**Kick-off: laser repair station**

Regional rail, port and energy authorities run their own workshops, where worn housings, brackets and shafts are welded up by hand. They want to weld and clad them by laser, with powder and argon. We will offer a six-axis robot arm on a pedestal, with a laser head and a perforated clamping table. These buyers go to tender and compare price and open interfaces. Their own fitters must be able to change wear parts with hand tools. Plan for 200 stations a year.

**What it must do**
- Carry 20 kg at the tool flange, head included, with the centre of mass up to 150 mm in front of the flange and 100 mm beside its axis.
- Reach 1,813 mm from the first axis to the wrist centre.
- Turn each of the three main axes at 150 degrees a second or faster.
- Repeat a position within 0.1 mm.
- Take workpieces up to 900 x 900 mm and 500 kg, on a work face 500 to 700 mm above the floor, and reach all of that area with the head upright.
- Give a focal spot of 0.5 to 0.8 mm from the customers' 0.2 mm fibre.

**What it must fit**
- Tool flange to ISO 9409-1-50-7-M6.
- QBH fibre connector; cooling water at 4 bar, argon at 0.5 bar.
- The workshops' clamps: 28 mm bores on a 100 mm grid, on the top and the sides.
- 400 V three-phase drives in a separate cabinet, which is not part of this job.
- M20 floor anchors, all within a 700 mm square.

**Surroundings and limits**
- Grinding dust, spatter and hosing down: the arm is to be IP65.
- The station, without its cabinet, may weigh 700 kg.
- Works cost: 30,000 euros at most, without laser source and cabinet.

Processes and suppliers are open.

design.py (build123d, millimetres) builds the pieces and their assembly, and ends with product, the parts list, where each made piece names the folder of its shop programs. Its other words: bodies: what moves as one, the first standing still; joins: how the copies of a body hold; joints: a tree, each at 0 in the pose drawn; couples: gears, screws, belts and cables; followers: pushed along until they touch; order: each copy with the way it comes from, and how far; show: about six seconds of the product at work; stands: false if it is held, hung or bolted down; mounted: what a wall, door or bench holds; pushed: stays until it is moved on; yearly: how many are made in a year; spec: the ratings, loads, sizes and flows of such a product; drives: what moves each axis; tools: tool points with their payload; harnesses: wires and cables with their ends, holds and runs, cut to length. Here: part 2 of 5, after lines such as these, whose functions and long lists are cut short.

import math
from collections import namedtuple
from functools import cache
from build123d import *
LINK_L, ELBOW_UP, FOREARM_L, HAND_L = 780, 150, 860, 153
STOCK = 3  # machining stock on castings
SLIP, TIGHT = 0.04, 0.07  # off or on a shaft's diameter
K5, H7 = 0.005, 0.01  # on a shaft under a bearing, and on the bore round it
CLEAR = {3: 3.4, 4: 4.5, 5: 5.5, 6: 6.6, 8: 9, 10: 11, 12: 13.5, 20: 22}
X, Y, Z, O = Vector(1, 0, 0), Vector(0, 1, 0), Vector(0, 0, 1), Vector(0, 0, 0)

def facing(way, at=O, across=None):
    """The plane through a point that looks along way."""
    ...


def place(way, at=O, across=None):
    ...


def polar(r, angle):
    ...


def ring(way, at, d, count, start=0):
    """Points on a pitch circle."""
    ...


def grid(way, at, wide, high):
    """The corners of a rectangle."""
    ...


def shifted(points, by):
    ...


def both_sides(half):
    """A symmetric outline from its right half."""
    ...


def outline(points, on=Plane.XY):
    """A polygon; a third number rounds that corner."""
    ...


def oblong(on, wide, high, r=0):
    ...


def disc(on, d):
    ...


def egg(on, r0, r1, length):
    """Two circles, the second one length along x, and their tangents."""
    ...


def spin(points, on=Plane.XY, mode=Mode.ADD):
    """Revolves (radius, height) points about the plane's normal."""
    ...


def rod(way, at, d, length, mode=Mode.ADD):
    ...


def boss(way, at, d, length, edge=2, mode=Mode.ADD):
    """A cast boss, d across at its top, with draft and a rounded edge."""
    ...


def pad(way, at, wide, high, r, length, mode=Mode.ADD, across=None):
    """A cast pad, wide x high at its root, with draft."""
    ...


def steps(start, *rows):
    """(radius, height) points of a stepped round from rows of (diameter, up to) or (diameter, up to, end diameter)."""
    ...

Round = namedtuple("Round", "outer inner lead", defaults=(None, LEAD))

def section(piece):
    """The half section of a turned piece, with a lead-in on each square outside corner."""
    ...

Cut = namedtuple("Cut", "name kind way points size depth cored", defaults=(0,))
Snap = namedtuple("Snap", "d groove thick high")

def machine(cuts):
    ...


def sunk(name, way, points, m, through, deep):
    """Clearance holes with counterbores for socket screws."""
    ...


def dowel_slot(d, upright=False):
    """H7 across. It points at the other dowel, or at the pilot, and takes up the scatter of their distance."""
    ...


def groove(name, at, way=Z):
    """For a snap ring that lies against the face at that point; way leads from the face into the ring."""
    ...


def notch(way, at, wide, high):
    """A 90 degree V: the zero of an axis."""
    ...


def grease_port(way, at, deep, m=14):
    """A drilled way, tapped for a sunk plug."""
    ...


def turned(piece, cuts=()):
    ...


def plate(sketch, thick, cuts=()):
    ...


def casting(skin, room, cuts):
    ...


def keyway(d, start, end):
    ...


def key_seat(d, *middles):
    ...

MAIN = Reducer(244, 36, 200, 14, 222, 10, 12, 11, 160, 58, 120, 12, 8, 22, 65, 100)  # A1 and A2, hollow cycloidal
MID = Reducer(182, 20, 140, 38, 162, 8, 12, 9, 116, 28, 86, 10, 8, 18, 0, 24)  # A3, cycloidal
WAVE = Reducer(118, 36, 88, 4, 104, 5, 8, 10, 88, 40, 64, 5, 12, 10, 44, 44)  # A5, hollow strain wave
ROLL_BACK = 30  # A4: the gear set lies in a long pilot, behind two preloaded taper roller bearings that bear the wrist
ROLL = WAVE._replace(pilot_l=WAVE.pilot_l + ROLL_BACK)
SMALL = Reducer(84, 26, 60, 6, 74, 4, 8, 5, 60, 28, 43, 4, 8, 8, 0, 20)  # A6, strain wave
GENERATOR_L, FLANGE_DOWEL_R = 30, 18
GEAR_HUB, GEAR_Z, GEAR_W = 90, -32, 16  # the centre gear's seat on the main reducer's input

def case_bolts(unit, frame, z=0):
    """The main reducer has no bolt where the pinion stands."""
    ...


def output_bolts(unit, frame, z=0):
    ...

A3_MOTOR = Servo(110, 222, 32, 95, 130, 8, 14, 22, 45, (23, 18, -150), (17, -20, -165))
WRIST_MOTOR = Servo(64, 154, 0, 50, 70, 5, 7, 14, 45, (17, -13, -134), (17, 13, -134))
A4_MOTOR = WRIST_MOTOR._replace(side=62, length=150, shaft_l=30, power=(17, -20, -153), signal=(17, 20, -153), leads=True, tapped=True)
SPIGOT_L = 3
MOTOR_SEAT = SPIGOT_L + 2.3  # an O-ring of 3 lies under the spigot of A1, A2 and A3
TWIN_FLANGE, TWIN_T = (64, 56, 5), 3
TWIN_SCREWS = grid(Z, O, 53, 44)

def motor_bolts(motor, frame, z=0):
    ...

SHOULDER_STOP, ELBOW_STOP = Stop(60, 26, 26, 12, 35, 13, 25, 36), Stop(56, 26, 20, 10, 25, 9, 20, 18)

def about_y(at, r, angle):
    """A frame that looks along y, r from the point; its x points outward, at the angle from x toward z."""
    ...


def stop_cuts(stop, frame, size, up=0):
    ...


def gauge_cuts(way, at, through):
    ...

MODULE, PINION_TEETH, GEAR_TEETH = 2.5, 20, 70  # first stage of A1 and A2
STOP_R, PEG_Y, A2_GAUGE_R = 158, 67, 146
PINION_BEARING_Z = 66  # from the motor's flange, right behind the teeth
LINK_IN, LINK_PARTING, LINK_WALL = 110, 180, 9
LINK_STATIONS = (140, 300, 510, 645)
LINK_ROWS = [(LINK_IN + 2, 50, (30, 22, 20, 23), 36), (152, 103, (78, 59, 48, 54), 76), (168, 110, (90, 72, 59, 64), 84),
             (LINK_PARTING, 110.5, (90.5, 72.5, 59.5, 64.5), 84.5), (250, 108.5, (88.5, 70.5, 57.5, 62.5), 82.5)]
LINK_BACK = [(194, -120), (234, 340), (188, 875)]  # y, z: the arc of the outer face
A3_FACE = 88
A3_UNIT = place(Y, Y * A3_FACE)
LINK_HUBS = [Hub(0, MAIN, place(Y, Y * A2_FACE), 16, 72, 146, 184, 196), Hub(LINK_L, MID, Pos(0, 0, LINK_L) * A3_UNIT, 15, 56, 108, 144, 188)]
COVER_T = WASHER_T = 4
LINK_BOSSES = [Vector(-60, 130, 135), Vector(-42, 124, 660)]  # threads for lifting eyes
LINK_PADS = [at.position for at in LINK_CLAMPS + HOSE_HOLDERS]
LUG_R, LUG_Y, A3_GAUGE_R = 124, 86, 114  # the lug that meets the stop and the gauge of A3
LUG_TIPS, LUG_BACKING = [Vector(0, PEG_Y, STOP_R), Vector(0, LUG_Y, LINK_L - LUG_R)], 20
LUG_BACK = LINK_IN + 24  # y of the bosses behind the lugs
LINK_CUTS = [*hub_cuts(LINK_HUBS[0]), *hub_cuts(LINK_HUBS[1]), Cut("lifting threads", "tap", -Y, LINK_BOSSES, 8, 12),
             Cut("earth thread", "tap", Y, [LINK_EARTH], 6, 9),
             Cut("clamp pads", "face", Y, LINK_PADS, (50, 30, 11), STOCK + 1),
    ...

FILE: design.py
def link_plan(y, r0, halves, r1, less=0):
    side = [polar(r0 - less, 8), *[(h - less, z) for h, z in zip(halves, LINK_STATIONS)], Vector(*polar(r1 - less, -8)) + Y * LINK_L]
    side = [tuple(p)[:2] for p in side]
    other = [(-u, v) for u, v in side]
    with BuildSketch(Plane.XZ.offset(-y)) as sketch:
        with BuildLine():
            Spline(side, tangents=[polar(1, 98), polar(1, 82)])
            ThreePointArc(side[-1], (0, LINK_L + r1 - less), other[-1])
            Spline(other[::-1], tangents=[polar(1, -82), polar(1, -98)])
            ThreePointArc(other[0], (0, less - r0), side[0])
        make_face()
    return sketch.sketch


def behind_link(less=0):
    arc = [(y - less, z) for y, z in LINK_BACK]
    with BuildSketch(Plane.YZ) as sketch:
        with BuildLine():
            ThreePointArc(arc)
            Polyline(arc[2], (300, arc[2][1]), (300, arc[0][1]), arc[0])
        make_face()
    return sketch.sketch


@cache
def link_skin():
    with BuildPart() as part:
        loft([link_plan(*row) for row in LINK_ROWS], ruled=True)
        extrude(behind_link(), 150, both=True, mode=Mode.SUBTRACT)
        fillet(part.faces().sort_by_distance((0, 300, 340))[0].edges(), 6)
        for hub in LINK_HUBS:
            boss(-Y, (0, 164, hub.z), hub.unit.out_d + 36, 164 - LINK_IN + STOCK, 4)
        root = LINK_IN + 8
        spin([(0, root + 6), (30, root + 6), (29, LINK_IN + 1.5), (24, LINK_IN + 0.5, 4), (17, PEG_Y - STOCK, 3), (0, PEG_Y - STOCK)],
             facing(Y, Z * STOP_R))  # stop lug of A2, so stout that the buffer bends its foot with 110 MPa
        boss(-Y, (0, root, LINK_L - LUG_R), 30, root - LUG_Y + STOCK, 3)
        for at in LINK_PADS:
            pad(Y, at - Y * 14, 36, 22, 6, 14 + STOCK)
        for at in LINK_BOSSES:
            spin([(0, 0), (17, 0), (10, 34, 2), (0, 34)], facing(-Y, at + Y * 34))
            fillet(part.edges(Select.NEW), 8)
    return part.part


@cache
def link_room():
    wall = LINK_WALL
    with BuildPart() as part:
        loft([link_plan(y + up, *rest, less) for (y, *rest), up, less in zip(LINK_ROWS, (wall, 4, 2, 0, 0), (4, wall, wall, wall, wall))], ruled=True)
        extrude(behind_link(wall), 150, both=True, mode=Mode.SUBTRACT)
        extrude(oblong(facing(Z, (0, LINK_PARTING, 102)), 300, 200), LINK_L - 102 - 82, mode=Mode.INTERSECT)
        for at in LINK_BOSSES:
            boss(Y, at, 22, 25, 5, Mode.SUBTRACT)
        for z, d in ((STOP_R, 80), (LINK_L - LUG_R, 44)):  # behind the stop lugs
            boss(Y, (0, LUG_BACK - LUG_BACKING, z), d, LUG_BACKING, 6, Mode.SUBTRACT)
        for at in LINK_PADS:
            boss(-Y, at, 18, 21, 4, Mode.SUBTRACT)
        for hub in LINK_HUBS:
            face = hub.frame.position.Y + hub.unit.out_z
            seat, floor = hub.unit.out_d / 2 - STOCK, face + hub.flange + STOCK
            spin([(0, 100), *steps(100, (2 * seat, face - STOCK), (hub.way, floor), (hub.opening, 240)), (0, 240)], facing(Y, Z * hub.z))
            extrude(oblong(facing(Z, (0, hub.seat - 25, hub.z)), 56, 36, 10), LINK_L / 2 - hub.z)  # the hubs hold the core by these
    return part.part


def make_link_arm():
    return casting(link_skin(), link_room(), LINK_CUTS)


# ---------------------------------------------------------------- arm housing: the origin lies on A4, above A3
ARM_FRONT, ARM_REAR, ARM_R, ARM_WALL = -321, 52, 66, 7
ARM_TAIL = (85, 78, 33, 52)  # half width, y and z of the crease, crown
ELBOW_AT, ELBOW_R = Z * -ELBOW_UP, 97
A3_PLACE = Pos(ELBOW_AT) * A3_UNIT
A3_DRIVE = place(Y, ELBOW_AT, -X)
A4_DROP, BELT_CENTRES, BELT_TRAVEL = 50, 47.5, 2  # each wrist motor slides by the travel either way to tension its belt
GEAR_PLATE_X, PLATE_T = -10, 10
KEEL_HALF, KEEL_Z, KEEL_FRONT = 41, -91, -208
GEAR_PLATE_SCREWS = grid(X, X * GEAR_PLATE_X, 88, 26)
GEAR_PLATE_PINS = [Vector(GEAR_PLATE_X, s * 51, 0) for s in (-1, 1)]
MOTOR_PLATE_SCREWS = grid(X, X * ARM_REAR, 80, 74)
MOTOR_PLATE_PINS = [Vector(ARM_REAR, s * 15, 40) for s in (-1, 1)]
NECK_BOLTS = ring(-X, X * ARM_FRONT, WAVE.case_pcd, 8, 22.5)
NECK_PILOT = 84
BRACKET_Z = 70
BRACKET_SCREWS = grid(Z, (-2, 0, BRACKET_Z), 32, 36)
SPARE_BOSSES = [Vector(-166, s * 18, 68) for s in (-1, 1)]
FLANK_BOSSES = [Vector(x, -68, -20) for x in (-229, -183)]
A3_GAUGE, A3_STOP = about_y(ELBOW_AT + Y * 18, A3_GAUGE_R, 245), about_y(A3_PLACE.position, 121, 161.5)
ARM_INLET = Vector(-262, 66, -86)  # the conduit crosses under the arm from a gland here
INLET_SCREWS = [ARM_INLET + Vector(x, 0, 64) for x in (0, 32)]
ARM_CLAMPS = [place(-Y, (-165, -KEEL_HALF - 17, -80), -X), place(-Y, (22, -KEEL_HALF - 2, -64))]
TWIN_AT = place(-Z, (GEAR_PLATE_X - A4_MOTOR.length, 0, KEEL_Z + 1.5))
A3_GREASE = [(way, ELBOW_AT + Y * 38 + way * ELBOW_R) for way in (X, -Z)]
ARM_PORTS = [cut for way, at in A3_GREASE for cut in grease_port(way, at, 46)]
ARM_CUTS = [
    Cut("front face", "face", -X, [X * ARM_FRONT], 2 * ARM_R + 8, STOCK + 1, 74),
    Cut("forearm seat", "seat", -X, [X * ARM_FRONT], NECK_PILOT, 6, 74),
    Cut("forearm threads", "tap", -X, NECK_BOLTS, 6, 15),
    Cut("rear face", "face", X, [X * ARM_REAR], (190, 120, 11), STOCK + 1),
    Cut("keel face", "face", X, [(ARM_REAR, 0, -65)], (2 * KEEL_HALF + 9, 62, 11), 30),
    Cut("gear plate seat", "face", X, [X * GEAR_PLATE_X], (126, 54, 11), STOCK + 1),
    Cut("gear plate threads", "tap", X, GEAR_PLATE_SCREWS, 6, 12),
    Cut("gear plate pin holes", "ream", X, GEAR_PLATE_PINS, 6, 8),
    Cut("motor plate threads", "tap", X, MOTOR_PLATE_SCREWS, 5, 13),
    Cut("motor plate pin holes", "ream", X, MOTOR_PLATE_PINS, 6, 8),
    Cut("A3 reducer face", "face", Y, [A3_PLACE.position], 2 * ELBOW_R + 6, STOCK + 1, 126),
    Cut("A3 reducer seat", "seat", Y, [A3_PLACE.position], MID.pilot, MID.pilot_l + 1, 110),
    Cut("A3 case threads", "tap", Y, case_bolts(MID, A3_PLACE), 8, 16),
    Cut("A3 motor face", "face", -Y, [ELBOW_AT], (114, 114, 11), STOCK + 1, 50),
    Cut("A3 motor seat", "seat", -Y, [ELBOW_AT], A3_MOTOR.pilot, MOTOR_SEAT, 50),
    Cut("A3 motor threads", "tap", -Y, motor_bolts(A3_MOTOR, A3_DRIVE), 8, 17),
    Cut("gauge seat", "face", -Y, [A3_GAUGE.position], 16, 8), *gauge_cuts(-Y, A3_GAUGE.position, 62),
    *stop_cuts(ELBOW_STOP, A3_STOP, 74),
    Cut("conduit bracket pads", "face", Y, INLET_SCREWS, 44, STOCK + 1),
    Cut("conduit bracket threads", "tap through", Y, INLET_SCREWS, 6, 22),
    Cut("flank and clamp pads", "face", -Y, FLANK_BOSSES + [at.position for at in ARM_CLAMPS], 26, STOCK + 1),
    Cut("flank threads", "tap", -Y, FLANK_BOSSES, 6, 7),
    Cut("conduit clamp thread", "tap", -Y, [ARM_CLAMPS[0].position], 5, 10),
    Cut("clip thread", "tap through", -Y, [ARM_CLAMPS[1].position], 5, 10),
    Cut("bracket pads", "face", Z, BRACKET_SCREWS + SPARE_BOSSES, 26, STOCK + 1),
    Cut("bracket threads", "tap", Z, BRACKET_SCREWS + SPARE_BOSSES, 6, 10),
    Cut("socket seat", "face", -Z, [TWIN_AT.position], (TWIN_FLANGE[0] + 2, TWIN_FLANGE[1] + 2, 6), STOCK),
    Cut("way of the leads", "pocket", -Z, [TWIN_AT.position], (44, 36, 6), ARM_WALL + 1),
    Cut("socket threads", "tap through", -Z, [(TWIN_AT * Pos(p)).position for p in TWIN_SCREWS], 4, ARM_WALL)]


def arm_section(on, half, crease_y, crease_z, crown, swell=1.0):
    """Six arcs: a crown above and below, and two flanks on each side that meet at the widest line."""
    flank = (Vector(half, 0) + Vector(crease_y, crease_z)) / 2 + Vector(crease_z, half - crease_y).normalized() * swell
    with BuildSketch(on) as sketch:
        with BuildLine():
            for s in (1, -1):
                ThreePointArc((s * half, 0), (s * flank.X, s * flank.Y), (s * crease_y, s * crease_z))
                ThreePointArc((s * crease_y, s * crease_z), (0, s * crown), (-s * crease_y, s * crease_z))
                ThreePointArc((-s * crease_y, s * crease_z), (-s * flank.X, s * flank.Y), (-s * half, 0))
        make_face()
    return sketch.sketch


def round_section(x, r):
    return arm_section(facing(X, X * x), r, *polar(r, 44), r, r * (1 - math.cos(math.radians(22))))


def scoops(x0, x1, r0, r1):
    """Four flats between the bolts of a flange."""
    for angle in (45, 135, 225, 315):
        out = Vector(0, *polar(1, angle))
        on = Plane(O, x_dir=X, z_dir=X.cross(out))
        extrude(outline([(x0 - 2, r0 + 15), (x0, r0, 1.5), (x1, r1, 1.5), (x1 + 2, r1 + 15)], on), 45, both=True, mode=Mode.SUBTRACT)


@cache
def arm_skin():
    rear = ARM_REAR + STOCK
    with BuildPart() as part:
        spin([(0, -STOCK), (73, -STOCK), (76, 14), (86, 16), (88, 24), (ELBOW_R + 1, 26, 4), (ELBOW_R - 0.7, A3_FACE + STOCK), (0, A3_FACE + STOCK)], facing(Y, ELBOW_AT))
        loft([outline([(-96 + k, -140), (48 - k, -140), (48 - k, -10), (-140 + k, -10)], Plane.XZ.offset(-y)) for y, k in ((28, 0), (62, 1), (70, 9))], ruled=True)
        extrude(oblong(facing(X, (rear, 0, -60)), 2 * KEEL_HALF + 6, 68, 11), 60, mode=Mode.SUBTRACT)
        loft([round_section(-296, ARM_R - 1), arm_section(facing(X, X * rear), *ARM_TAIL)], ruled=True)
        spin([(0, ARM_FRONT - STOCK), (ARM_R, ARM_FRONT - STOCK), (ARM_R, -307), (ARM_R + 1, -305), (ARM_R + 1, -297), (ARM_R - 4, -292), (0, -292)], facing(X))
        scoops(-288, -250, 57, 58)
        loft([oblong(facing(X, (x, 0, (z - 20) / 2)), 2 * half, -20 - z, 12)
              for x, half, z in ((KEEL_FRONT - 35, 22, -50), (KEEL_FRONT, KEEL_HALF, KEEL_Z), (rear, KEEL_HALF, KEEL_Z))], ruled=True)
        gauge, stop = Plane(A3_GAUGE * Pos(-9, 0, -2)), Plane(A3_STOP * Pos(0, 0, -58))
        pad(Y, gauge.origin, 40, 22, 8, 62, across=gauge.x_dir)
        pad(Y, stop.origin, 64, 32, 6, 58 + STOCK - 0.5, across=stop.x_dir)
        for at in INLET_SCREWS + FLANK_BOSSES:
            out = Y * math.copysign(1, at.Y)
            boss(out, at - out * 24, 16, 24 + STOCK)
        for at in (clamp.position for clamp in ARM_CLAMPS):
            boss(-Y, (at.X, -28, at.Z), 18, STOCK - 28 - at.Y)
        for at in BRACKET_SCREWS + SPARE_BOSSES:
            boss(Z, at - Z * 24, 18, 24 + STOCK)
    return part.part


@cache
def arm_room():
    wall = ARM_WALL
    with BuildPart() as part:
        loft([round_section(ARM_FRONT + 23, 50), round_section(-244, 52), round_section(-225, 57), arm_section(facing(X, X * (ARM_REAR - 17)), 76, 71, 28, 45)], ruled=True)
        for side in (-1, 1):  # lugs under the gear plate
            extrude(oblong(facing(X, (GEAR_PLATE_X + STOCK, side * 60, 0)), 60, 46, 6), -22, mode=Mode.SUBTRACT)
        boss(Y, FLANK_BOSSES[1], 16, 16, 4, Mode.SUBTRACT)  # it keeps the open thread blind
        rod(X, X * (ARM_FRONT - 5), NECK_PILOT - 2 * STOCK, 40)
        extrude(oblong(facing(X, X * (GEAR_PLATE_X + STOCK)), 148, 58, 18), 66)
        loft([oblong(facing(X, (x, 0, (z - 16) / 2)), 2 * half, -16 - z, 6) for x, half, z in (
            (KEEL_FRONT - 26, 18, -48), (KEEL_FRONT + 4, KEEL_HALF - wall, KEEL_Z + wall), (ARM_REAR + 7, KEEL_HALF - wall, KEEL_Z + wall))], ruled=True)
        spin([(0, -5), (30, -5), (30, 12), (54, 12, 5), (58, A3_FACE - MID.pilot_l + 2), (MID.pilot / 2 - STOCK, A3_FACE - MID.pilot_l + 2),
              (MID.pilot / 2 - STOCK, A3_FACE + 5), (0, A3_FACE + 5)], facing(Y, ELBOW_AT))
    return part.part


def make_arm_housing():
    return casting(arm_skin(), arm_room(), ARM_CUTS + ARM_PORTS)


# ---------------------------------------------------------------- forearm: z runs forward from the arm housing
A4_FACE = -400
NECK_L = ARM_FRONT - A4_FACE
NECK_GRIP = 27
FOREARM = Round(steps(-5, (NECK_PILOT - SLIP, 0), (2 * ARM_R, NECK_L, 121)), steps(-5, (76, NECK_L - ROLL.pilot_l - 1), (ROLL.pilot, NECK_L)))
FOREARM_VENT = Vector(0, -60, 30)
# A bar on the far side carries the gauge of A4 across the reducer to the cone; its x runs forward
GAUGE_BAR_AT, GAUGE_BAR, GAUGE_REACH = place(X, (60, 0, 36), Z), (128, 20, 15), 90
GAUGE_BAR_SCREWS, GAUGE_BAR_PINS = [X * -9, X * 9], [X * -20, X * 20]
GAUGE_BAR_CUTS = [Cut("screw holes", "hole", -Z, GAUGE_BAR_SCREWS, CLEAR[5], GAUGE_BAR[2]),
                  Cut("pin slot", "slot", -Z, GAUGE_BAR_PINS[:1], dowel_slot(4), 6),
                  Cut("pin hole", "ream through", -Z, GAUGE_BAR_PINS[1:], 4, GAUGE_BAR[2]),
                  Cut("gauge thread", "tap through", -Z, [X * GAUGE_REACH], 8, GAUGE_BAR[2])]
FOREARM_CUTS = [*sunk("flange bolts", Z, ring(Z, Z * NECK_L, ROLL.case_pcd, 8, 22.5), 6, NECK_L, NECK_L - NECK_GRIP),
                Cut("A4 case threads", "tap", Z, case_bolts(ROLL, Pos(0, 0, NECK_L)), 5, 11),
                Cut("vent seat", "face", -Y, [FOREARM_VENT], 14, 6), Cut("vent thread", "tap through", -Y, [FOREARM_VENT], 8, 23),
                Cut("gauge bar seat", "face", X, [(GAUGE_BAR_AT.position.X, 0, NECK_L / 2)], (62, NECK_L + 24, 11), 7),
                Cut("gauge bar threads", "tap", X, [(GAUGE_BAR_AT * Pos(p)).position for p in GAUGE_BAR_SCREWS], 5, 11),
                Cut("gauge bar pin holes", "ream", X, [(GAUGE_BAR_AT * Pos(p)).position for p in GAUGE_BAR_PINS], 4, 5)]


def make_gauge_bar():
    long, wide, thick = GAUGE_BAR
    return plate(oblong(facing(Z, X * (GAUGE_REACH + (wide - long) / 2)), long, wide, 4), thick, GAUGE_BAR_CUTS)


def make_forearm():
    return turned(FOREARM, FOREARM_CUTS)


# ---------------------------------------------------------------- wrist: the origin is the wrist centre, x runs back to the elbow
A4_UNIT = place(-X, X * (FOREARM_L + A4_FACE))
A5_UNIT = place(-Y, Y * -45)
SPLIT_X, BALL_R, BALL_PILOT = 165, 61, 90
CONE_FACE = FOREARM_L + A4_FACE - WAVE.out_z
CONE_REAR, CONE_FLANGE = CONE_FACE + 3, 17
BALL_BOLTS = [Vector(SPLIT_X, *polar(53, a + half)) for half in (0, 180) for a in (-20, 20, 75, 105)]
BALL_GRIP = 15
NOSE_R, NOSE_FAR, NOSE_HOLE = 47, 42, 34
BEVEL_BEARING_X, STEADY_W = 43, 14
CARTRIDGE_D, SUPPORT_D, SUPPORT_Y = 30, 50, 46
CARTRIDGE_SCREWS = grid(Z, Z * NOSE_FAR, 36, 20)
A4_NOTCH = Vector(FOREARM_L + ARM_FRONT - GAUGE_BAR_AT.position.Z - GAUGE_REACH, 57, 0)
A5_GAUGE_R, PROBE_D = 45, 16
# The bevels in the nose dip in gear oil ISO VG 68, which three lip seals and the reducer's own keep in; those in the hand are greased.
# Each room has two ports
A5_SEAL, A6_SEAL, CROSS_SEAL = (22, 28, 4), (10, 14, 3), (13, 19, 3)  # shaft, seat, width
A5_SEAL_X = BEVEL_BEARING_X + 12
# O-rings close the oil room's static joints: under the reducer's pilot, under the upper cartridge's flange and on the A5 cap
NOSE_CORD, NOSE_GLAND, NOSE_GROOVE_W, CARTRIDGE_RECESS = 1.5, 1.15, 2, 34
NOSE_OIL = [(way, Y * 8 + way * NOSE_R) for way in (Z, -Z)]
WRIST_PORTS = [cut for way, at in NOSE_OIL for cut in grease_port(way, at, 13, 8)]
A5_BUFFERS, A5_BUFFER = [(way, X * 72 + way * 27) for way in (Z, -Z)], (16, 4.5)  # the tilting body meets them a degree past its range
BALL_THREAD = Vector(130, 0, 51)
BOLT_POCKET, TOP_POCKET = (48, 20, 4.5), (48, 15, 3)  # the upper two leave a wall round the thread between them
CONE_CUTS = [
    Cut("rear face", "face", X, [X * CONE_REAR], 126, STOCK + 1, 40),
    Cut("output seat", "seat", X, [X * CONE_REAR], WAVE.out_d, CONE_REAR - CONE_FACE, 40),
    Cut("steady bearing seat", "seat", X, [X * CONE_FACE], 50 + H7, STEADY_W + 0.1, 40),  # the reducer's output closes it
    Cut("shaft way", "pocket", X, [X * (CONE_FACE - STEADY_W)], 46, CONE_FLANGE - STEADY_W + STOCK + 1, 40),
    Cut("output bolt holes", "hole", X, output_bolts(WAVE, A4_UNIT), CLEAR[5], CONE_FLANGE + STOCK),
    Cut("output bolt seat", "back face", -X, [X * (CONE_FACE - CONE_FLANGE)], 76, STOCK + 1, 50),
    Cut("front face", "face", -X, [X * SPLIT_X], 130, STOCK + 1, 72),
    Cut("wrist seat", "seat", -X, [X * SPLIT_X], BALL_PILOT, 6, 72),
    Cut("wrist threads", "tap", -X, BALL_BOLTS, 5, 11),
    Cut("gauge face", "face", Y, [A4_NOTCH], (14, 30, 5), 3), notch(Y, A4_NOTCH, 10, 3)]
WRIST_CUTS = [
    Cut("rear face", "face", X, [X * SPLIT_X], 130, STOCK + 1, 72),
    Cut("centring seat", "seat", X, [X * SPLIT_X], BALL_PILOT, 6, 72),
    Cut("flange bolt holes", "hole", X, BALL_BOLTS, CLEAR[5], BALL_GRIP + 1),
    *[Cut("bolt pockets", "face", way, [p - way * 5.5 - X * (BALL_GRIP + 24) for p in BALL_BOLTS if p.dot(way) > 40], size, 15)
      for way, size in ((Y, BOLT_POCKET), (-Y, BOLT_POCKET), (Z, TOP_POCKET), (-Z, BOLT_POCKET))],
    Cut("A5 reducer face", "face", -Y, [A5_UNIT.position], 124, STOCK + 1, 76),
    Cut("A5 reducer seat", "seat", -Y, [A5_UNIT.position], WAVE.pilot, WAVE.pilot_l + NOSE_GLAND, 76),
    Cut("A5 case threads", "tap", -Y, case_bolts(WAVE, A5_UNIT), 5, 10),
    Cut("far face", "face", Y, [Y * NOSE_FAR], 102, STOCK + 1),
    Cut("O-ring recess", "pocket", Y, [Y * NOSE_FAR], CARTRIDGE_RECESS, NOSE_GLAND),
    Cut("cartridge seat", "seat", Y, [Y * (NOSE_FAR - NOSE_GLAND)], CARTRIDGE_D, 14),
    Cut("cartridge threads", "tap", Y, [(place(Y) * Pos(p)).position for p in CARTRIDGE_SCREWS], 4, 8),  # blind over the oil room
    notch(Y, (0, NOSE_FAR, -A5_GAUGE_R), 3, 8),
    *[cut for way, at in A5_BUFFERS for cut in (Cut("buffer seat", "face", way, [at], 18, 5), Cut("buffer thread", "tap through", way, [at], 5, 7))],
    Cut("hose holder seat", "face", Z, [BALL_THREAD], 14, 8), Cut("hose holder thread", "tap", Z, [BALL_THREAD], 6, 6),
    Cut("cap face", "face", -X, [X * (2 - NOSE_R)], NOSE_HOLE + 5, 4),
    Cut("cap seat", "seat", -X, [X * (2 - NOSE_R)], NOSE_HOLE, 9),
    Cut("bearing face", "face", -X, [X * (BEVEL_BEARING_X - 4)], NOSE_HOLE - 0.5, 4),
    Cut("bearing seat", "seat", -X, [X * (BEVEL_BEARING_X - 4)], 32 + H7, 11, 22),
    Cut("seal seat", "seat", -X, [X * (A5_SEAL_X - 6)], A5_SEAL[1], 6, 20),
    Cut("shaft way", "pocket", -X, [X * A5_SEAL_X], A5_SEAL[0] + 3, 5, 20),
    groove("SB32", X * BEVEL_BEARING_X, -X)]


def swept_round(points, ends, mode=Mode.ADD):
    """Revolves a smooth line of (x, radius) points about x, closed by straight ends."""
    with BuildSketch() as sketch:
        with BuildLine():
            Spline(points)
            Polyline(points[-1], *ends, points[0])
        make_face()
    revolve(sketch.sketch, Axis.X, mode=mode)


@cache
def cone_skin():
    front, rear = SPLIT_X - STOCK, CONE_REAR + STOCK
    with BuildPart() as part:
        swept_round([(front, BALL_R), (180, 59.5), (205, 54), (236, 48)], [(268, 46.5), (rear, 59), (rear, 0), (front, 0)])
        scoops(192, 218, 49.5, 45.5)
    return part.part


@cache
def cone_room():
    inside = CONE_FACE - CONE_FLANGE - STOCK
    with BuildPart() as part:
        spin([(0, SPLIT_X - 5), (42, SPLIT_X - 5), (42, 185), (39, 225), (39, 268), (50, inside, 5), (22, inside), (22, CONE_REAR + 5), (0, CONE_REAR + 5)], facing(X))
    return part.part


def make_wrist_cone():
    return casting(cone_skin(), cone_room(), CONE_CUTS)


# x, half width, half height
WRIST_ROWS = [(20, 37, 28), (45, 37, 27), (70, 37.5, 28), (92, 39.5, 33), (112, 46, 44), (130, 54.5, 54), (148, 59.5, 59.5), (SPLIT_X + STOCK, BALL_R, BALL_R)]


def oval(x, half_y, half_z):
    with BuildSketch(facing(X, X * x)) as sketch:
        Ellipse(half_y, half_z)
    return sketch.sketch


@cache
def wrist_skin():
    near = A5_UNIT.position.Y - STOCK
    with BuildPart() as part:
        loft([oval(*row) for row in WRIST_ROWS])
        spin([(0, near), (58, near), (58, -29, 2), (NOSE_R, -24, 4), (NOSE_R, NOSE_FAR + 2, 3), (0, NOSE_FAR + 2)], facing(Y))
    return part.part


@cache
def wrist_room():
    with BuildPart() as part:
        spin([(0, -52), (41.5, -52), (41.5, 29, 4), (0, 29)], facing(Y))
        rod(X, X * (BEVEL_BEARING_X - 5.5), 44, 10, Mode.SUBTRACT)
        for way, at in NOSE_OIL:
            boss(-way, at, 16, 11, 2, Mode.SUBTRACT)
        loft([oval(*row) for row in ((A5_SEAL_X + 3, 28, 19), (85, 31, 23), (115, 39, 37), (135, 41, 39), (SPLIT_X + 5, 42, 42))], ruled=True)
        rod(X, X * 30, A5_SEAL[0], 32)
    return part.part


def make_wrist_housing():
    return casting(wrist_skin(), wrist_room(), WRIST_CUTS + WRIST_PORTS)


# ---------------------------------------------------------------- tilting body: a fork over the wrist's nose
CROSS_DROP, A6_FACE = 78, -113
A6_UNIT = place(-Z, Z * A6_FACE)
A6_CASE = A6_UNIT * Rot(0, 0, 180 / SMALL.case_n)
NEAR_IN = A5_UNIT.position.Y - WAVE.out_z
NEAR_OUT, FAR_IN, FAR_OUT, COVER_OUT = -107, NOSE_FAR + 1.5, 58, 78
CHEEK_R, BELT_R0, BELT_R1, CHEEK_GRIP = 55, 48, 40, 17
BELT_COVER_SCREWS = [Vector(s * x, FAR_OUT, z) for s in (-1, 1) for x, z in ((28, 28), (34, -40), (23, -CROSS_DROP - 20))]
# z, half width, outer face, corner radius
CHEEK_ROWS = [(A6_FACE - 2, 33, -62, 17), (-104, 40, -84, 22), (-88, 44, -99, 20), (-66, 47, -105.5, 16), (-36, 50.5, -106.5, 13), (-4, 54, -106.5, 12)]
A5_GAUGE = Vector(A5_GAUGE_R, FAR_OUT, 0)
HAND_GREASE = [(way, way * 47.5 + Vector(0, -6, -97)) for way in (-X, X)]
CHEEK_PLUGS = [(-X, Vector(-44.5, -70, -82)), (-Y, Vector(0, NEAR_OUT + 1.5, -62))]  # in spare threads for hose holders
HAND_PORTS = [cut for spots, deep in ((HAND_GREASE, 36), (CHEEK_PLUGS, 10)) for way, at in spots for cut in grease_port(way, at, deep, 8)]
IDLER_D, IDLER_OUT, IDLER_THROW, IDLER_GRIP = 16, 13.6, 1.5, 8.5  # eccentric tensioner of the wrist belt
IDLER_SCREW = Vector(-IDLER_OUT, FAR_OUT, -CROSS_DROP / 2 - IDLER_THROW)
HAND_CUTS = [
    Cut("inside of the fork", "face", Z, [(0, NEAR_IN + 11, -51), (0, FAR_IN - 11, -58)], (134, 22, 11), 108),
    Cut("reducer relief", "pocket", Z, [(0, NEAR_IN + 31, -51)], (140, 62, 11), 10),
    Cut("near cheek", "face", -Y, [Y * NEAR_OUT], 2 * CHEEK_R, STOCK + 1),
    Cut("bolt recess", "pocket", -Y, [Y * NEAR_OUT], 76, NEAR_IN - CHEEK_GRIP - NEAR_OUT),
    Cut("cap seat", "seat", -Y, [Y * (NEAR_IN - CHEEK_GRIP)], WAVE.bore, CHEEK_GRIP + 1),
    Cut("output bolt holes", "hole", -Y, output_bolts(WAVE, A5_UNIT, CHEEK_GRIP), CLEAR[5], CHEEK_GRIP),
    Cut("cover face", "face", Y, [(0, FAR_OUT, -35)], (120, 190, 30), STOCK + 2),
    Cut("support bearing seat", "seat", Y, [Y * FAR_OUT], 65 + H7, FAR_OUT - SUPPORT_Y),
    groove("SB65", Y * (SUPPORT_Y + 7), Y),
    Cut("cartridge way", "pocket", Y, [Y * SUPPORT_Y], 61, 3),
    Cut("cartridge seat", "seat", Y, [(0, FAR_OUT, -CROSS_DROP)], SUPPORT_D + SLIP, FAR_OUT - NOSE_FAR),
    Cut("bevel way", "pocket", Y, [(0, NOSE_FAR, -CROSS_DROP)], CARTRIDGE_D + 0.5, 36),
    Cut("cartridge threads", "tap", Y, [(place(Y, Z * -CROSS_DROP) * Pos(p)).position for p in CARTRIDGE_SCREWS], 4, 9),
    Cut("gauge thread", "tap through", Y, [A5_GAUGE], 8, FAR_OUT - FAR_IN),
    Cut("cover and idler threads", "tap", Y, [*BELT_COVER_SCREWS, IDLER_SCREW], 4, 9),
    Cut("A6 reducer face", "face", -Z, [(0, -10, A6_FACE)], (120, 170, 30), STOCK + 4),
    Cut("A6 reducer seat", "seat", -Z, [A6_UNIT.position], SMALL.pilot, SMALL.pilot_l + 1),
    Cut("bevel room", "pocket", -Z, [Z * (A6_FACE + SMALL.pilot_l + 1)], 33, 44),
    Cut("A6 case threads", "tap", -Z, case_bolts(SMALL, A6_CASE), 4, 10)]

BELT_COVER_CUTS = [Cut("joint face", "face", -Y, [(0, FAR_OUT, -35)], (120, 190, 30), STOCK),
                   # 4 mm of the joint face lie between the way of the probe and the seat of the support bearing
                   *[Cut("way of the zeroing probe", "pocket", way, [(A5_GAUGE_R + PROBE_D / 2, y, 0)], (2 * PROBE_D, PROBE_D, PROBE_D / 2), (COVER_OUT - FAR_OUT + 1) / 2)
                     for way, y in ((-Y, FAR_OUT), (Y, COVER_OUT))],
                   *sunk("cover screws", Y, shifted(BELT_COVER_SCREWS, Y * (COVER_OUT - FAR_OUT)), 4, COVER_OUT - FAR_OUT, 8)]


def cheek(y, r0, r1, drop=CROSS_DROP - 5):
    return egg(facing(Y, Y * y, -Z), r0, r1, drop)


def drafted_wall(out, at):
    """Trims the part to a wall that leans 1.5 degrees each way from the parting at x = 0."""
    for side in (1, -1):
        split(bisect_by=Plane(at, z_dir=out.rotate(Axis.Z, 1.5 * side)), keep=Keep.BOTTOM)


@cache
def hand_skin():
    low = A6_FACE - STOCK
    with BuildPart() as part:
        extrude(cheek(FAR_OUT + STOCK, BELT_R0, BELT_R1), FAR_IN - FAR_OUT - 3 * STOCK)
        boss(X, (BELT_R0 - 14, (FAR_IN + FAR_OUT) / 2, 0), 19, A5_GAUGE_R + 23 - BELT_R0)  # ear of the gauge
        drafted_wall(-Y, Y * (FAR_IN - STOCK))
        loft([outline(both_sides([(0, out), (half, out + 2, r), (half, -22)]), Plane.XY.offset(z)) for z, half, out, r in CHEEK_ROWS])
        extrude(outline([(NEAR_IN + STOCK, 10), (NEAR_IN + STOCK, -58), (-48, -58), (-38, -92), (0, -92), (0, 10)], Plane.YZ), 60, both=True, mode=Mode.SUBTRACT)
        spin([(0, NEAR_OUT - 2), (CHEEK_R, NEAR_OUT - 2, 12), (CHEEK_R, NEAR_IN + STOCK), (0, NEAR_IN + STOCK)], facing(Y))
        with BuildPart():
            extrude(outline(both_sides([(41, low, 12), (43, -88, 10), (22, -60, 5), (0, -59)]), Plane.XZ.offset(50)), 105, dir=Y)
            drafted_wall(Y, Y * 51)
        spin([(0, low), (49, low), (49, -92, 15), (19, -54, 6), (0, -53)])
    return part.part


def make_tilting_body():
    return casting(hand_skin(), None, HAND_CUTS + HAND_PORTS)


@cache
def belt_cover_skin():
    with BuildPart() as part:
        loft([cheek(FAR_OUT - 2, BELT_R0, BELT_R1), cheek(COVER_OUT, BELT_R0 - 1, BELT_R1 - 1)], ruled=True)
        fillet(part.faces().sort_by(Axis.Y)[-1].edges(), 4)
    return part.part


@cache
def belt_cover_room():
    with BuildPart() as part:
        loft([cheek(FAR_OUT - 3, 28, 23, CROSS_DROP), cheek(COVER_OUT - 4, 27, 22, CROSS_DROP)], ruled=True)
        fillet(part.faces().sort_by(Axis.Y)[-1].edges(), 3)
    return part.part


def make_belt_cover():
    return casting(belt_cover_skin(), belt_cover_room(), BELT_COVER_CUTS)


# ---------------------------------------------------------------- gears, shafts and pulleys
BACKLASH = 0.1  # off each wheel's teeth as hobbed; hardening takes about half of it back
Gear = namedtuple("Gear", "module teeth start end bore blank")


def tip_d(module, teeth):
    return module * (teeth + 2)


PINION_SEAT = (40 + K5, PINION_BEARING_Z - 4, PINION_BEARING_Z + 12)  # diameter, from, to
PINION = Gear(MODULE, PINION_TEETH, 82, 101, 22, Round(
    steps(12, (39, PINION_SEAT[1]), PINION_SEAT[::2], (43.5, 82), (tip_d(MODULE, PINION_TEETH), 101)), steps(12, (22, 46), (30, 101))))
PINION_GROOVES = [groove("SW40", Z * PINION_BEARING_Z, -Z)]
CENTRE_GEAR = Gear(MODULE, GEAR_TEETH, 0, GEAR_W, GEAR_HUB, Round(steps(0, (tip_d(MODULE, GEAR_TEETH), GEAR_W)), steps(0, (GEAR_HUB, GEAR_W))))


def tooth_gap(gear):
    """The gap that a 20 degree hob leaves between the tooth on +x and the next."""
    m, angle = gear.module, math.radians(20)
    pitch, middle = m * gear.teeth / 2, 180 / gear.teeth
    base, root, tip = pitch * math.cos(angle), pitch - 1.25 * m, pitch + m + 0.3

    def half_gap(r):
        roll = math.acos(min(base / r, 1))
        return math.degrees((math.pi * m / 2 + BACKLASH) / (2 * pitch) + math.tan(roll) - roll - math.tan(angle) + angle)

    radii = [root + (tip - root) * k / 6 for k in range(7)]
    left, right = ([polar(r, middle + s * half_gap(r)) for r in radii] for s in (1, -1))
    with BuildSketch(Plane.XY.offset(gear.start)) as sketch:
        with BuildLine():
            Spline(right)
            Line(right[-1], left[-1])
            Spline(left[::-1])
            Line(left[0], right[0])
        make_face()
    return sketch.sketch


def make_gear(gear, cuts=()):
    with BuildPart() as gap:
        extrude(tooth_gap(gear), gear.end - gear.start, dir=Z)
    with BuildPart() as part:
        spin(section(gear.blank))
        with PolarLocations(0, gear.teeth):
            add(gap.part, mode=Mode.SUBTRACT)
        keyway(gear.bore, gear.blank.outer[0][1], gear.end)
        machine(cuts)
    return part.part


def make_pinion():
    return make_gear(PINION, PINION_GROOVES)


def make_centre_gear():
    return make_gear(CENTRE_GEAR)


# Bought mitre gears, apex at the origin: module, teeth, face width, bore, front of the bore, hub, back
Mitre = namedtuple("Mitre", "module teeth face bore front hub back")
A5_SHIM, A6_SHIM, SPACER_L = 2, 1, 3  # the ring behind each gear is chosen in steps of 0.05 to set its mesh
A5_MITRE, A6_MITRE = Mitre(2, 24, 9, 20, 26, 28, BEVEL_BEARING_X - A5_SHIM), Mitre(1.5, 18, 5.5, 10, 11, 18, 23)
A5_KEY_Z, A6_KEY_Z = 35.5, 17
A5_SPIRAL = 35  # ground spiral teeth in oil: they reach 14.4 m/s at the top speed of A5


def make_mitre_gear(gear, spiral=0):
    m, r = gear.module, gear.module * gear.teeth / 2
    toe = 1 - gear.face / (r * math.sqrt(2))
    root = Vector(r, r) + Vector(-1, 1).normalized() * 1.25 * m
    flank = [(-1.6, 0.92), (-0.6, 0.88), (0, 0.73), (0.5, 0.55), (1, 0.3)]  # height and half thickness, in modules
    stations = [toe + (1 - toe) * i / 3 for i in range(4)] if spiral else [toe, 1]
    twist = math.degrees(math.sqrt(2) * math.tan(math.radians(spiral)))
    rim = max(root.Y + 2, gear.front + 4)
    with BuildPart() as tooth:
        loft([outline([(h * m * k, s * t * m * k) for s in (-1, 1) for h, t in flank[::-s]],
                      Plane(Rot(0, 0, twist * math.log(k)) * place(X + Z, (r * k, 0, r * k), X - Z))) for k in stations], ruled=not spiral)
    with BuildPart() as part:
        bore, land = (gear.bore + SLIP) / 2, gear.bore / 2 + 1.8
        spin([(bore, gear.front), (root.X * toe - 2, gear.front), (root.X * toe - 0.2, root.Y * toe - 0.2), (root.X + 0.2, root.Y + 0.2),
              (root.X - 1.5, rim), (gear.hub / 2, rim), (gear.hub / 2, gear.back - 0.5), (land, gear.back - 0.5), (land, gear.back), (bore, gear.back)])
        with PolarLocations(0, gear.teeth):
            add(tooth.part)
        keyway(gear.bore, 0, gear.back)
    return part.part


# teeth and outside diameter of the pulleys, their flanges, width and depth of a groove, the belt's width and its back
Belt = namedtuple("Belt", "teeth d rim gap deep wide thick")
MOTOR_BELT = Belt(26, 40.4, 46, 3.25, 1.77, 10, 1.5)  # S5M: the peak torque of A4 and A5 pulls 154 N
S5M_FLANK, S5M_TIP, S5M_ROOT, S5M_CORD = 3.31, 0.55, 1.3, 0.48  # groove of ISO 13050 S5M: three radii, and the pitch line over the tips
WRIST_BELT = Belt(32, 29.8, 34, 1.8, 1.2, 9, 1.3)  # 3MGT
BELT_EDGE = 1.5  # from a pulley's face to its belt
A4_PULLEY_X, A5_PULLEY_X, A6_PULLEY_X, CROSS_PULLEY_Y = 8, 21, 38, 59
PULLEY_W, CROSS_PULLEY_W = (belt.wide + 2 * BELT_EDGE for belt in (MOTOR_BELT, WRIST_BELT))
A4_BEARING_X, REAR_BEARING_X = GEAR_PLATE_X + 2, A5_PULLEY_X - A5_SHIM - 7
A4_SPIGOT_D, A4_SPIGOT_X, A4_SHRINK, A4_LOCK_X = 27, A4_BEARING_X - 40, 0.05, A4_BEARING_X - 30
A4_TEETH = (A4_PULLEY_X + 0.5, A5_PULLEY_X - 1)
A4_PULLEY = Round(steps(A4_SPIGOT_X, (A4_SPIGOT_D - SLIP, A4_SPIGOT_X + 3, A4_SPIGOT_D + A4_SHRINK), (A4_SPIGOT_D + A4_SHRINK, A4_BEARING_X),
                        (30 + K5, A4_BEARING_X + 7), (33.5, A4_TEETH[0]), (MOTOR_BELT.d, A4_TEETH[1])),
                  steps(A4_SPIGOT_X, (23, REAR_BEARING_X - 1), (32 + H7, A4_TEETH[1])), 0.3)
A4_PULLEY_CUTS = [Cut("seat of the set screw", "sink", X, [(A4_SPIGOT_D / 2 + 0.5, 0, A4_LOCK_X)], 4.1, 1.5)]


def tooth_gaps(belt, start, end):
    """On bought pulleys the grooves are drawn round"""
    return Cut("tooth gaps", "pocket", Z, ring(Z, Z * end, belt.d - 2 * belt.deep + belt.gap, belt.teeth), belt.gap, end - start)


def s5m_outline():
    """Each flank is an arc about a point on the pitch line, half a groove's width to the other side."""
    r, floor = MOTOR_BELT.d / 2, MOTOR_BELT.d / 2 - MOTOR_BELT.deep
    with BuildSketch() as gap:
        with Locations((floor, 0)):
            Rectangle(3, 5, align=(Align.MIN, Align.CENTER))
        for side in (-1, 1):
            with Locations((r + S5M_CORD, side * MOTOR_BELT.gap / 2)):
                Circle(S5M_FLANK, mode=Mode.INTERSECT)
        fillet(gap.vertices().group_by(Axis.X)[0], S5M_ROOT)
    with BuildSketch() as sketch:
        Circle(r)
        with PolarLocations(0, MOTOR_BELT.teeth):
            add(gap.sketch, mode=Mode.SUBTRACT)
        fillet([v for v in sketch.vertices() if math.hypot(v.X, v.Y) > r - 0.01], S5M_TIP)
    return sketch.sketch


def make_a4_pulley():
    """One piece with the rear journal of the A4 shaft and the seat of the A5 shaft's rear bearing; the shaft's tube is shrunk onto its spigot."""
    with BuildPart() as part:
        spin(section(A4_PULLEY))
        extrude(s5m_outline(), 1 - A4_SPIGOT_X, both=True, mode=Mode.INTERSECT)
        machine(A4_PULLEY_CUTS)
    return part.part


def make_pulley(belt, bore, wide, flange=1, hub=0):
    rims = [(belt.rim, flange), (belt.d, wide - flange), (belt.rim, wide)] if flange else [(belt.d, wide)]
    with BuildPart() as part:
        spin(section(Round(steps(-hub, *[(2 * bore, 0)] * bool(hub), *rims), steps(-hub, (bore + SLIP, wide)), 0.3)))
        machine([tooth_gaps(belt, flange, wide - flange)])
        keyway(bore, -hub, wide)
    return part.part


def make_belt(centres):
    r = MOTOR_BELT.d / 2
    with BuildPart() as part:
        extrude(egg(Plane.XY, r + MOTOR_BELT.thick, r + MOTOR_BELT.thick, centres), MOTOR_BELT.wide)
        extrude(egg(Plane.XY, r, r, centres), MOTOR_BELT.wide, mode=Mode.SUBTRACT)
    return part.part


def round_idler(more):
    """The wrist belt's inner face, or more outside it: round both pulleys and in behind the idler."""
    r, dip, half = WRIST_BELT.d / 2 + more, IDLER_D / 2 + WRIST_BELT.thick - more, CROSS_DROP / 2
    wrap = math.degrees(math.asin((r + dip) / math.hypot(half, IDLER_OUT)) - math.atan(IDLER_OUT / half))
    (u, v), (a, b) = polar(r, 90 - wrap), polar(dip, 90 - wrap)
    with BuildSketch() as sketch:
        with BuildLine():
            Line((0, -r), (CROSS_DROP, -r))
            for x, s in ((0, 1), (CROSS_DROP, -1)):
                ThreePointArc((x, -r), (x - s * r, 0), (x + s * u, v))
                Line((x + s * u, v), (half - s * a, IDLER_OUT - b))
            ThreePointArc((half - a, IDLER_OUT - b), (half, IDLER_OUT - dip), (half + a, IDLER_OUT - b))
        make_face()
    return sketch.sketch


def make_wrist_belt():
    with BuildPart() as part:
        extrude(round_idler(WRIST_BELT.thick), WRIST_BELT.wide, dir=Z)
        extrude(round_idler(0), WRIST_BELT.wide, dir=Z, mode=Mode.SUBTRACT)
    return part.part


def make_idler_hub():
    top = Vector(IDLER_THROW, 0, IDLER_GRIP + 4)
    return turned(Round(steps(0, (14, 1.95), (12, 11.55), (14, top.Z)), lead=0.2),
                  [Cut("counterbore", "sink", Z, [top], 7.4, 4), Cut("screw hole", "hole", Z, [top], 4.2, top.Z)])


def end_washer(d, m):
    """Draws a keyed hub against the shoulder of its motor's shaft."""
    return plate(disc(Plane.XY, d), WASHER_T, [screw_holes([O], m, WASHER_T)])


def make_end_washer():
    return end_washer(28, 8)


def make_wrist_end_washer():
    return end_washer(20, 5)


CABLE_SLEEVE = Round(steps(-46, (MAIN.bore - SLIP, 12), (MAIN.bore - SLIP, 14, MAIN.bore + TIGHT),
                           (MAIN.bore + TIGHT, MAIN.out_z - 1)), steps(-46, (58, MAIN.out_z - 1)), 1)
# Each long shaft is fixed at its front end, between a shoulder and snap rings; the outer ring of its rear bearing floats.
A4_FRONT = A4_FACE + ROLL_BACK - GENERATOR_L
A4_SHAFT = Round(steps(A4_FRONT - 4, (30 - SLIP, A4_FRONT + GENERATOR_L), (32, A4_BEARING_X)),
                 steps(A4_FRONT - 4, (24, A4_SPIGOT_X - 1), (A4_SPIGOT_D, A4_BEARING_X)), 0.3)
A4_KEYS = [A4_FRONT + GENERATOR_L / 2]
A4_SHAFT_CUTS = [key_seat(30, *A4_KEYS), Cut("set screw thread", "tap through", X, [(16, 0, A4_LOCK_X)], 4, 3)]
A4_GROOVES = [groove("SW30", Z * A4_FRONT, -Z)]
A5_FRONT, A5_END = A5_MITRE.front - FOREARM_L, A5_PULLEY_X + PULLEY_W + 2.5
A5_START, A6_BEARING_X = A5_FRONT - 2.5, A6_MITRE.back + SPACER_L - FOREARM_L
# The oil seals' lips run on tracks that are induction hardened and plunge ground, within h11 (DIN 3760): diameter, from, to
TRACK_UNDER, TRACK_L = 0.1, 10
A5_TRACK, CROSS_TRACK = ((seal[0] - TRACK_UNDER, start, start + TRACK_L)
                         for seal, start in ((A5_SEAL, BEVEL_BEARING_X + 7 - FOREARM_L), (CROSS_SEAL, A6_MITRE.back + A6_SHIM + 6)))
A5_SHAFT = Round(steps(A5_START, (20 + K5, A5_TRACK[1]), A5_TRACK[::2], (22, REAR_BEARING_X), (20 + K5, A5_END)),
                 steps(A5_START, (15 + H7, A6_BEARING_X + 4), (13, A5_END)), 0.3)
A5_GROOVES = [groove("SW20", Z * A5_FRONT, -Z), groove("SW20", Z * (A5_PULLEY_X + PULLEY_W)), groove("SB15", Z * A6_BEARING_X, -Z)]
# Two needle bearings under the A6 shaft and a steady bearing on the A5 shaft put whirling above 7,500 rpm; they run to 5,700.
NEEDLE_L, NEEDLE_DEEP, NEEDLE_N6 = 10, 190, 13.985
NEEDLES = [A5_START + NEEDLE_DEEP - NEEDLE_L, A5_END - NEEDLE_DEEP]
NEEDLE_SEATS = [cut for way, end in ((-Z, A5_START), (Z, A5_END)) for cut in (
    Cut("way in", "blind", way, [Z * end], 14.1, NEEDLE_DEEP - NEEDLE_L - A6_SEAL[2] - 2), Cut("needle seat", "ream", way, [Z * end], NEEDLE_N6, NEEDLE_DEEP))]
A5_KEYS = (A5_KEY_Z - FOREARM_L, A5_PULLEY_X + PULLEY_W / 2)
A5_SHAFT_CUTS = [key_seat(20, *A5_KEYS)]
A6_SHAFT = Round(steps(A6_MITRE.front - 2 - FOREARM_L, (10, ARM_REAR + 7)), lead=0.3)
A6_GROOVES = [groove("SW10", Z * (A6_MITRE.front - FOREARM_L), -Z), groove("SW10", Z * (A6_BEARING_X + 4)),
              groove("SW10", Z * A6_PULLEY_X, -Z), groove("SW10", Z * (ARM_REAR + 5))]
A6_KEYS = (A6_KEY_Z - FOREARM_L, A6_PULLEY_X + PULLEY_W / 2)
A6_SHAFT_CUTS = [key_seat(10, *A6_KEYS)]
STUB_COLLAR = -A5_UNIT.position.Y
A5_STUB = Round(steps(A5_MITRE.front - 2.5, (20, BEVEL_BEARING_X), (34, STUB_COLLAR), (30 - SLIP, STUB_COLLAR + GENERATOR_L + 4)))
STUB_KEY_Z = STUB_COLLAR + GENERATOR_L / 2
A5_STUB_CUTS = [key_seat(20, A5_KEY_Z), key_seat(30, STUB_KEY_Z)]
STUB_GROOVES = [groove("SW20", Z * A5_MITRE.front, -Z), groove("SW30", Z * (STUB_COLLAR + GENERATOR_L))]
CROSS_BEARINGS = (A6_MITRE.back + A6_SHIM, CROSS_PULLEY_Y - SPACER_L - 6)
CROSS_SHAFT = Round(steps(A6_MITRE.front - 2, (10 + K5, CROSS_TRACK[1]), CROSS_TRACK[::2], (13, CROSS_BEARINGS[1]),
                          (10 + K5, CROSS_PULLEY_Y + CROSS_PULLEY_W + 2)), lead=0.3)
CROSS_KEYS = (A6_KEY_Z, CROSS_PULLEY_Y + CROSS_PULLEY_W / 2)
CROSS_SHAFT_CUTS = [key_seat(10, *CROSS_KEYS)]
CROSS_GROOVES = [groove("SW10", Z * A6_MITRE.front, -Z), groove("SW10", Z * (CROSS_PULLEY_Y + CROSS_PULLEY_W))]
# A cartridge slides in and is screwed down by its flange; on the upper one the flange is the journal of the tilting body.
CARTRIDGE_FLANGE = SUPPORT_Y + 7 - NOSE_FAR
CARTRIDGE = Round(steps(CROSS_BEARINGS[0], (CARTRIDGE_D - SLIP, NOSE_FAR), (SUPPORT_D + K5, NOSE_FAR + CARTRIDGE_FLANGE), (28, CROSS_BEARINGS[1] + 6)),
                  steps(CROSS_BEARINGS[0], (22 + H7, CROSS_BEARINGS[0] + 6), (19, CROSS_BEARINGS[1]), (22 + H7, CROSS_BEARINGS[1] + 6)))
CARTRIDGE_CUTS = [Cut("screw holes", "hole", Z, shifted(CARTRIDGE_SCREWS, Z * CARTRIDGE_FLANGE), CLEAR[4], CARTRIDGE_FLANGE)]
CENTRING_RING = Round(steps(0, (BALL_PILOT - SLIP, 11.8)), steps(0, (80, 11.8)))


def make_cable_sleeve():
    return turned(CABLE_SLEEVE)


def make_a4_shaft():
    return turned(A4_SHAFT, A4_SHAFT_CUTS + A4_GROOVES)


def make_a5_shaft():
    return turned(A5_SHAFT, A5_SHAFT_CUTS + A5_GROOVES + NEEDLE_SEATS)


def make_a6_shaft():
    return turned(A6_SHAFT, A6_SHAFT_CUTS + A6_GROOVES)


def make_a5_stub():
    return turned(A5_STUB, A5_STUB_CUTS + STUB_GROOVES)


def make_cross_shaft():
    return turned(CROSS_SHAFT, CROSS_SHAFT_CUTS + CROSS_GROOVES)


def make_cartridge():
    return turned(CARTRIDGE, CARTRIDGE_CUTS)


def make_centring_ring():
    return turned(CENTRING_RING)


SLIDE_T, WINDOW_COVER_T = 6, 3
A4_MOUNT = place(Z, Y * -A4_DROP, -Y)
GEAR_PLATE_AT, MOTOR_PLATE_AT = place(X, X * GEAR_PLATE_X), place(X, X * ARM_REAR)
SLIDES = [place(Z, (s * BELT_CENTRES, 0, PLATE_T), X * s) for s in (-1, 1)]
SLIDE_SLOTS = grid(Z, X * -7.5, 25, 76)
SLIDE_SCREWS = [(at * Pos(p)).position for at in SLIDES for p in SLIDE_SLOTS]
WRIST_MOUNTS = [place(-Z, at.position + Z * SLIDE_T, -Y) for at in SLIDES]
BELT_WINDOW_AT, BELT_WINDOW = Vector(0, -66, PLATE_T), (56, 34, 8)  # to guide the belts on and to measure their tension
WINDOW_SCREWS = grid(Z, BELT_WINDOW_AT, 68, 26)


def on_plate(points):
    return [Vector(p.Y, p.Z, 0) for p in points]


def slot(d, upright=False):
    long = d + 2 * BELT_TRAVEL
    return (d, long, d / 2) if upright else (long, d, d / 2)


GEAR_PLATE_CUTS = [Cut("bearing seat", "seat", -Z, [O], 42 + H7, PLATE_T),
                   Cut("spigot slot", "pocket", -Z, [A4_MOUNT.position], slot(A4_MOTOR.pilot + 0.2, True), SPIGOT_L + 0.3),
                   Cut("shaft slot", "pocket", -Z, [A4_MOUNT.position], slot(22, True), PLATE_T),
                   Cut("screw slots", "pocket", -Z, motor_bolts(A4_MOTOR, A4_MOUNT), slot(CLEAR[5], True), PLATE_T),
                   Cut("screw holes", "hole", -Z, on_plate(GEAR_PLATE_SCREWS), CLEAR[6], PLATE_T),
                   Cut("pin slot", "slot", -Z, on_plate(GEAR_PLATE_PINS[:1]), dowel_slot(6), PLATE_T),
                   Cut("pin hole", "ream through", -Z, on_plate(GEAR_PLATE_PINS[1:]), 6, PLATE_T)]
MOTOR_PLATE_CUTS = [Cut("bearing seat", "seat", -Z, [O], 19 + H7, 6),
                    Cut("shaft relief", "pocket", -Z, [Z * 6], 15, 2),
                    Cut("slide threads", "tap through", -Z, shifted(SLIDE_SCREWS, Z * -PLATE_T), 5, PLATE_T),
                    Cut("cover threads", "tap through", -Z, shifted(WINDOW_SCREWS, Z * -PLATE_T), 4, PLATE_T),
                    Cut("pin slot", "slot", -Z, on_plate(MOTOR_PLATE_PINS[:1]), dowel_slot(6), PLATE_T),
                    Cut("pin hole", "ream through", -Z, on_plate(MOTOR_PLATE_PINS[1:]), 6, PLATE_T),
                    *sunk("screws", Z, shifted(on_plate(MOTOR_PLATE_SCREWS), Z * PLATE_T), 5, PLATE_T, 5.5)]
SLIDE_CUTS = [Cut("spigot seat", "seat", Z, [Z * SLIDE_T], WRIST_MOTOR.pilot, SLIDE_T),
              Cut("motor threads", "tap through", Z, motor_bolts(WRIST_MOTOR, Pos(), SLIDE_T), 5, SLIDE_T)]


def make_gear_plate():
    return plate(outline(both_sides([(31, -83, 5), (31, -25, 9), (61, -25, 11), (61, 25, 11)])), PLATE_T, GEAR_PLATE_CUTS)


def make_motor_slide():
    half = WRIST_MOTOR.side / 2
    return plate(outline([(-half, -44, 4), (13, -44, 6), (half, -half, 6), (half, half, 6), (13, 44, 6), (-half, 44, 4)]), SLIDE_T,
                 [*SLIDE_CUTS, Cut("slots", "pocket", -Z, SLIDE_SLOTS, slot(CLEAR[5]), SLIDE_T)])


def make_window_cover():
    return plate(oblong(Plane.XY, 80, 42, 8), WINDOW_COVER_T, [screw_holes(shifted(WINDOW_SCREWS, -BELT_WINDOW_AT), 4, WINDOW_COVER_T)])


def make_motor_plate():
    with BuildSketch() as sketch:
        add(arm_section(Plane.XY, *ARM_TAIL))
        add(oblong(facing(Z, (0, KEEL_Z / 2, 0)), 2 * KEEL_HALF, -KEEL_Z, 12))
        fillet([v for v in sketch.vertices() if abs(abs(v.X) - KEEL_HALF) < 0.01 and -60 < v.Y < -30], 9)
        add([oblong(facing(Z, X * at.position.X), *slot(47)) for at in SLIDES], mode=Mode.SUBTRACT)
        add(oblong(facing(Z, Y * BELT_WINDOW_AT.Y), *BELT_WINDOW), mode=Mode.SUBTRACT)
    return plate(sketch.sketch, PLATE_T, MOTOR_PLATE_CUTS)


# ---------------------------------------------------------------- caps, covers and the tool flange
A5_CAP_L = CHEEK_GRIP + 5
A5_CAP = Round(steps(-A5_CAP_L, (WAVE.bore - SLIP, -CHEEK_GRIP), (WAVE.bore - SLIP, 2 - CHEEK_GRIP, WAVE.bore + TIGHT),
                     (WAVE.bore + TIGHT, 0), (53, 3), (53, 6, 36)),
               steps(-A5_CAP_L, (0, 6)))
CAP_RING_Z, CAP_GROOVE_D = -(CHEEK_GRIP + A5_CAP_L) / 2, WAVE.bore - 2 * NOSE_GLAND
A5_CAP_GROOVES = [Cut("O-ring groove", "groove", Z, [Z * (CAP_RING_Z - NOSE_GROOVE_W / 2)], Snap(WAVE.bore, CAP_GROOVE_D, NOSE_CORD, NOSE_CORD), NOSE_GROOVE_W)]
NOSE_CAP = Round(steps(-4, (NOSE_HOLE + TIGHT, 0), (NOSE_HOLE + 4, 2)))
# ISO 9409-1-50-7-M6: pilot 63 h8, recess 31.5 H7, seven M6 and a pin hole 6 H7 on 50
FLANGE_T, FLANGE_RECESS = HAND_L + A6_FACE - SMALL.out_z, 31.5
FLANGE_PIN, *FLANGE_BOLTS = ring(Z, O, 50, 8)
TOOL_FLANGE = Round(steps(-FLANGE_T - 1.5, (62.98, 0)), steps(-FLANGE_T - 1.5, (SMALL.out_d, -FLANGE_T), (24, -6), (FLANGE_RECESS, 0)), 0.4)
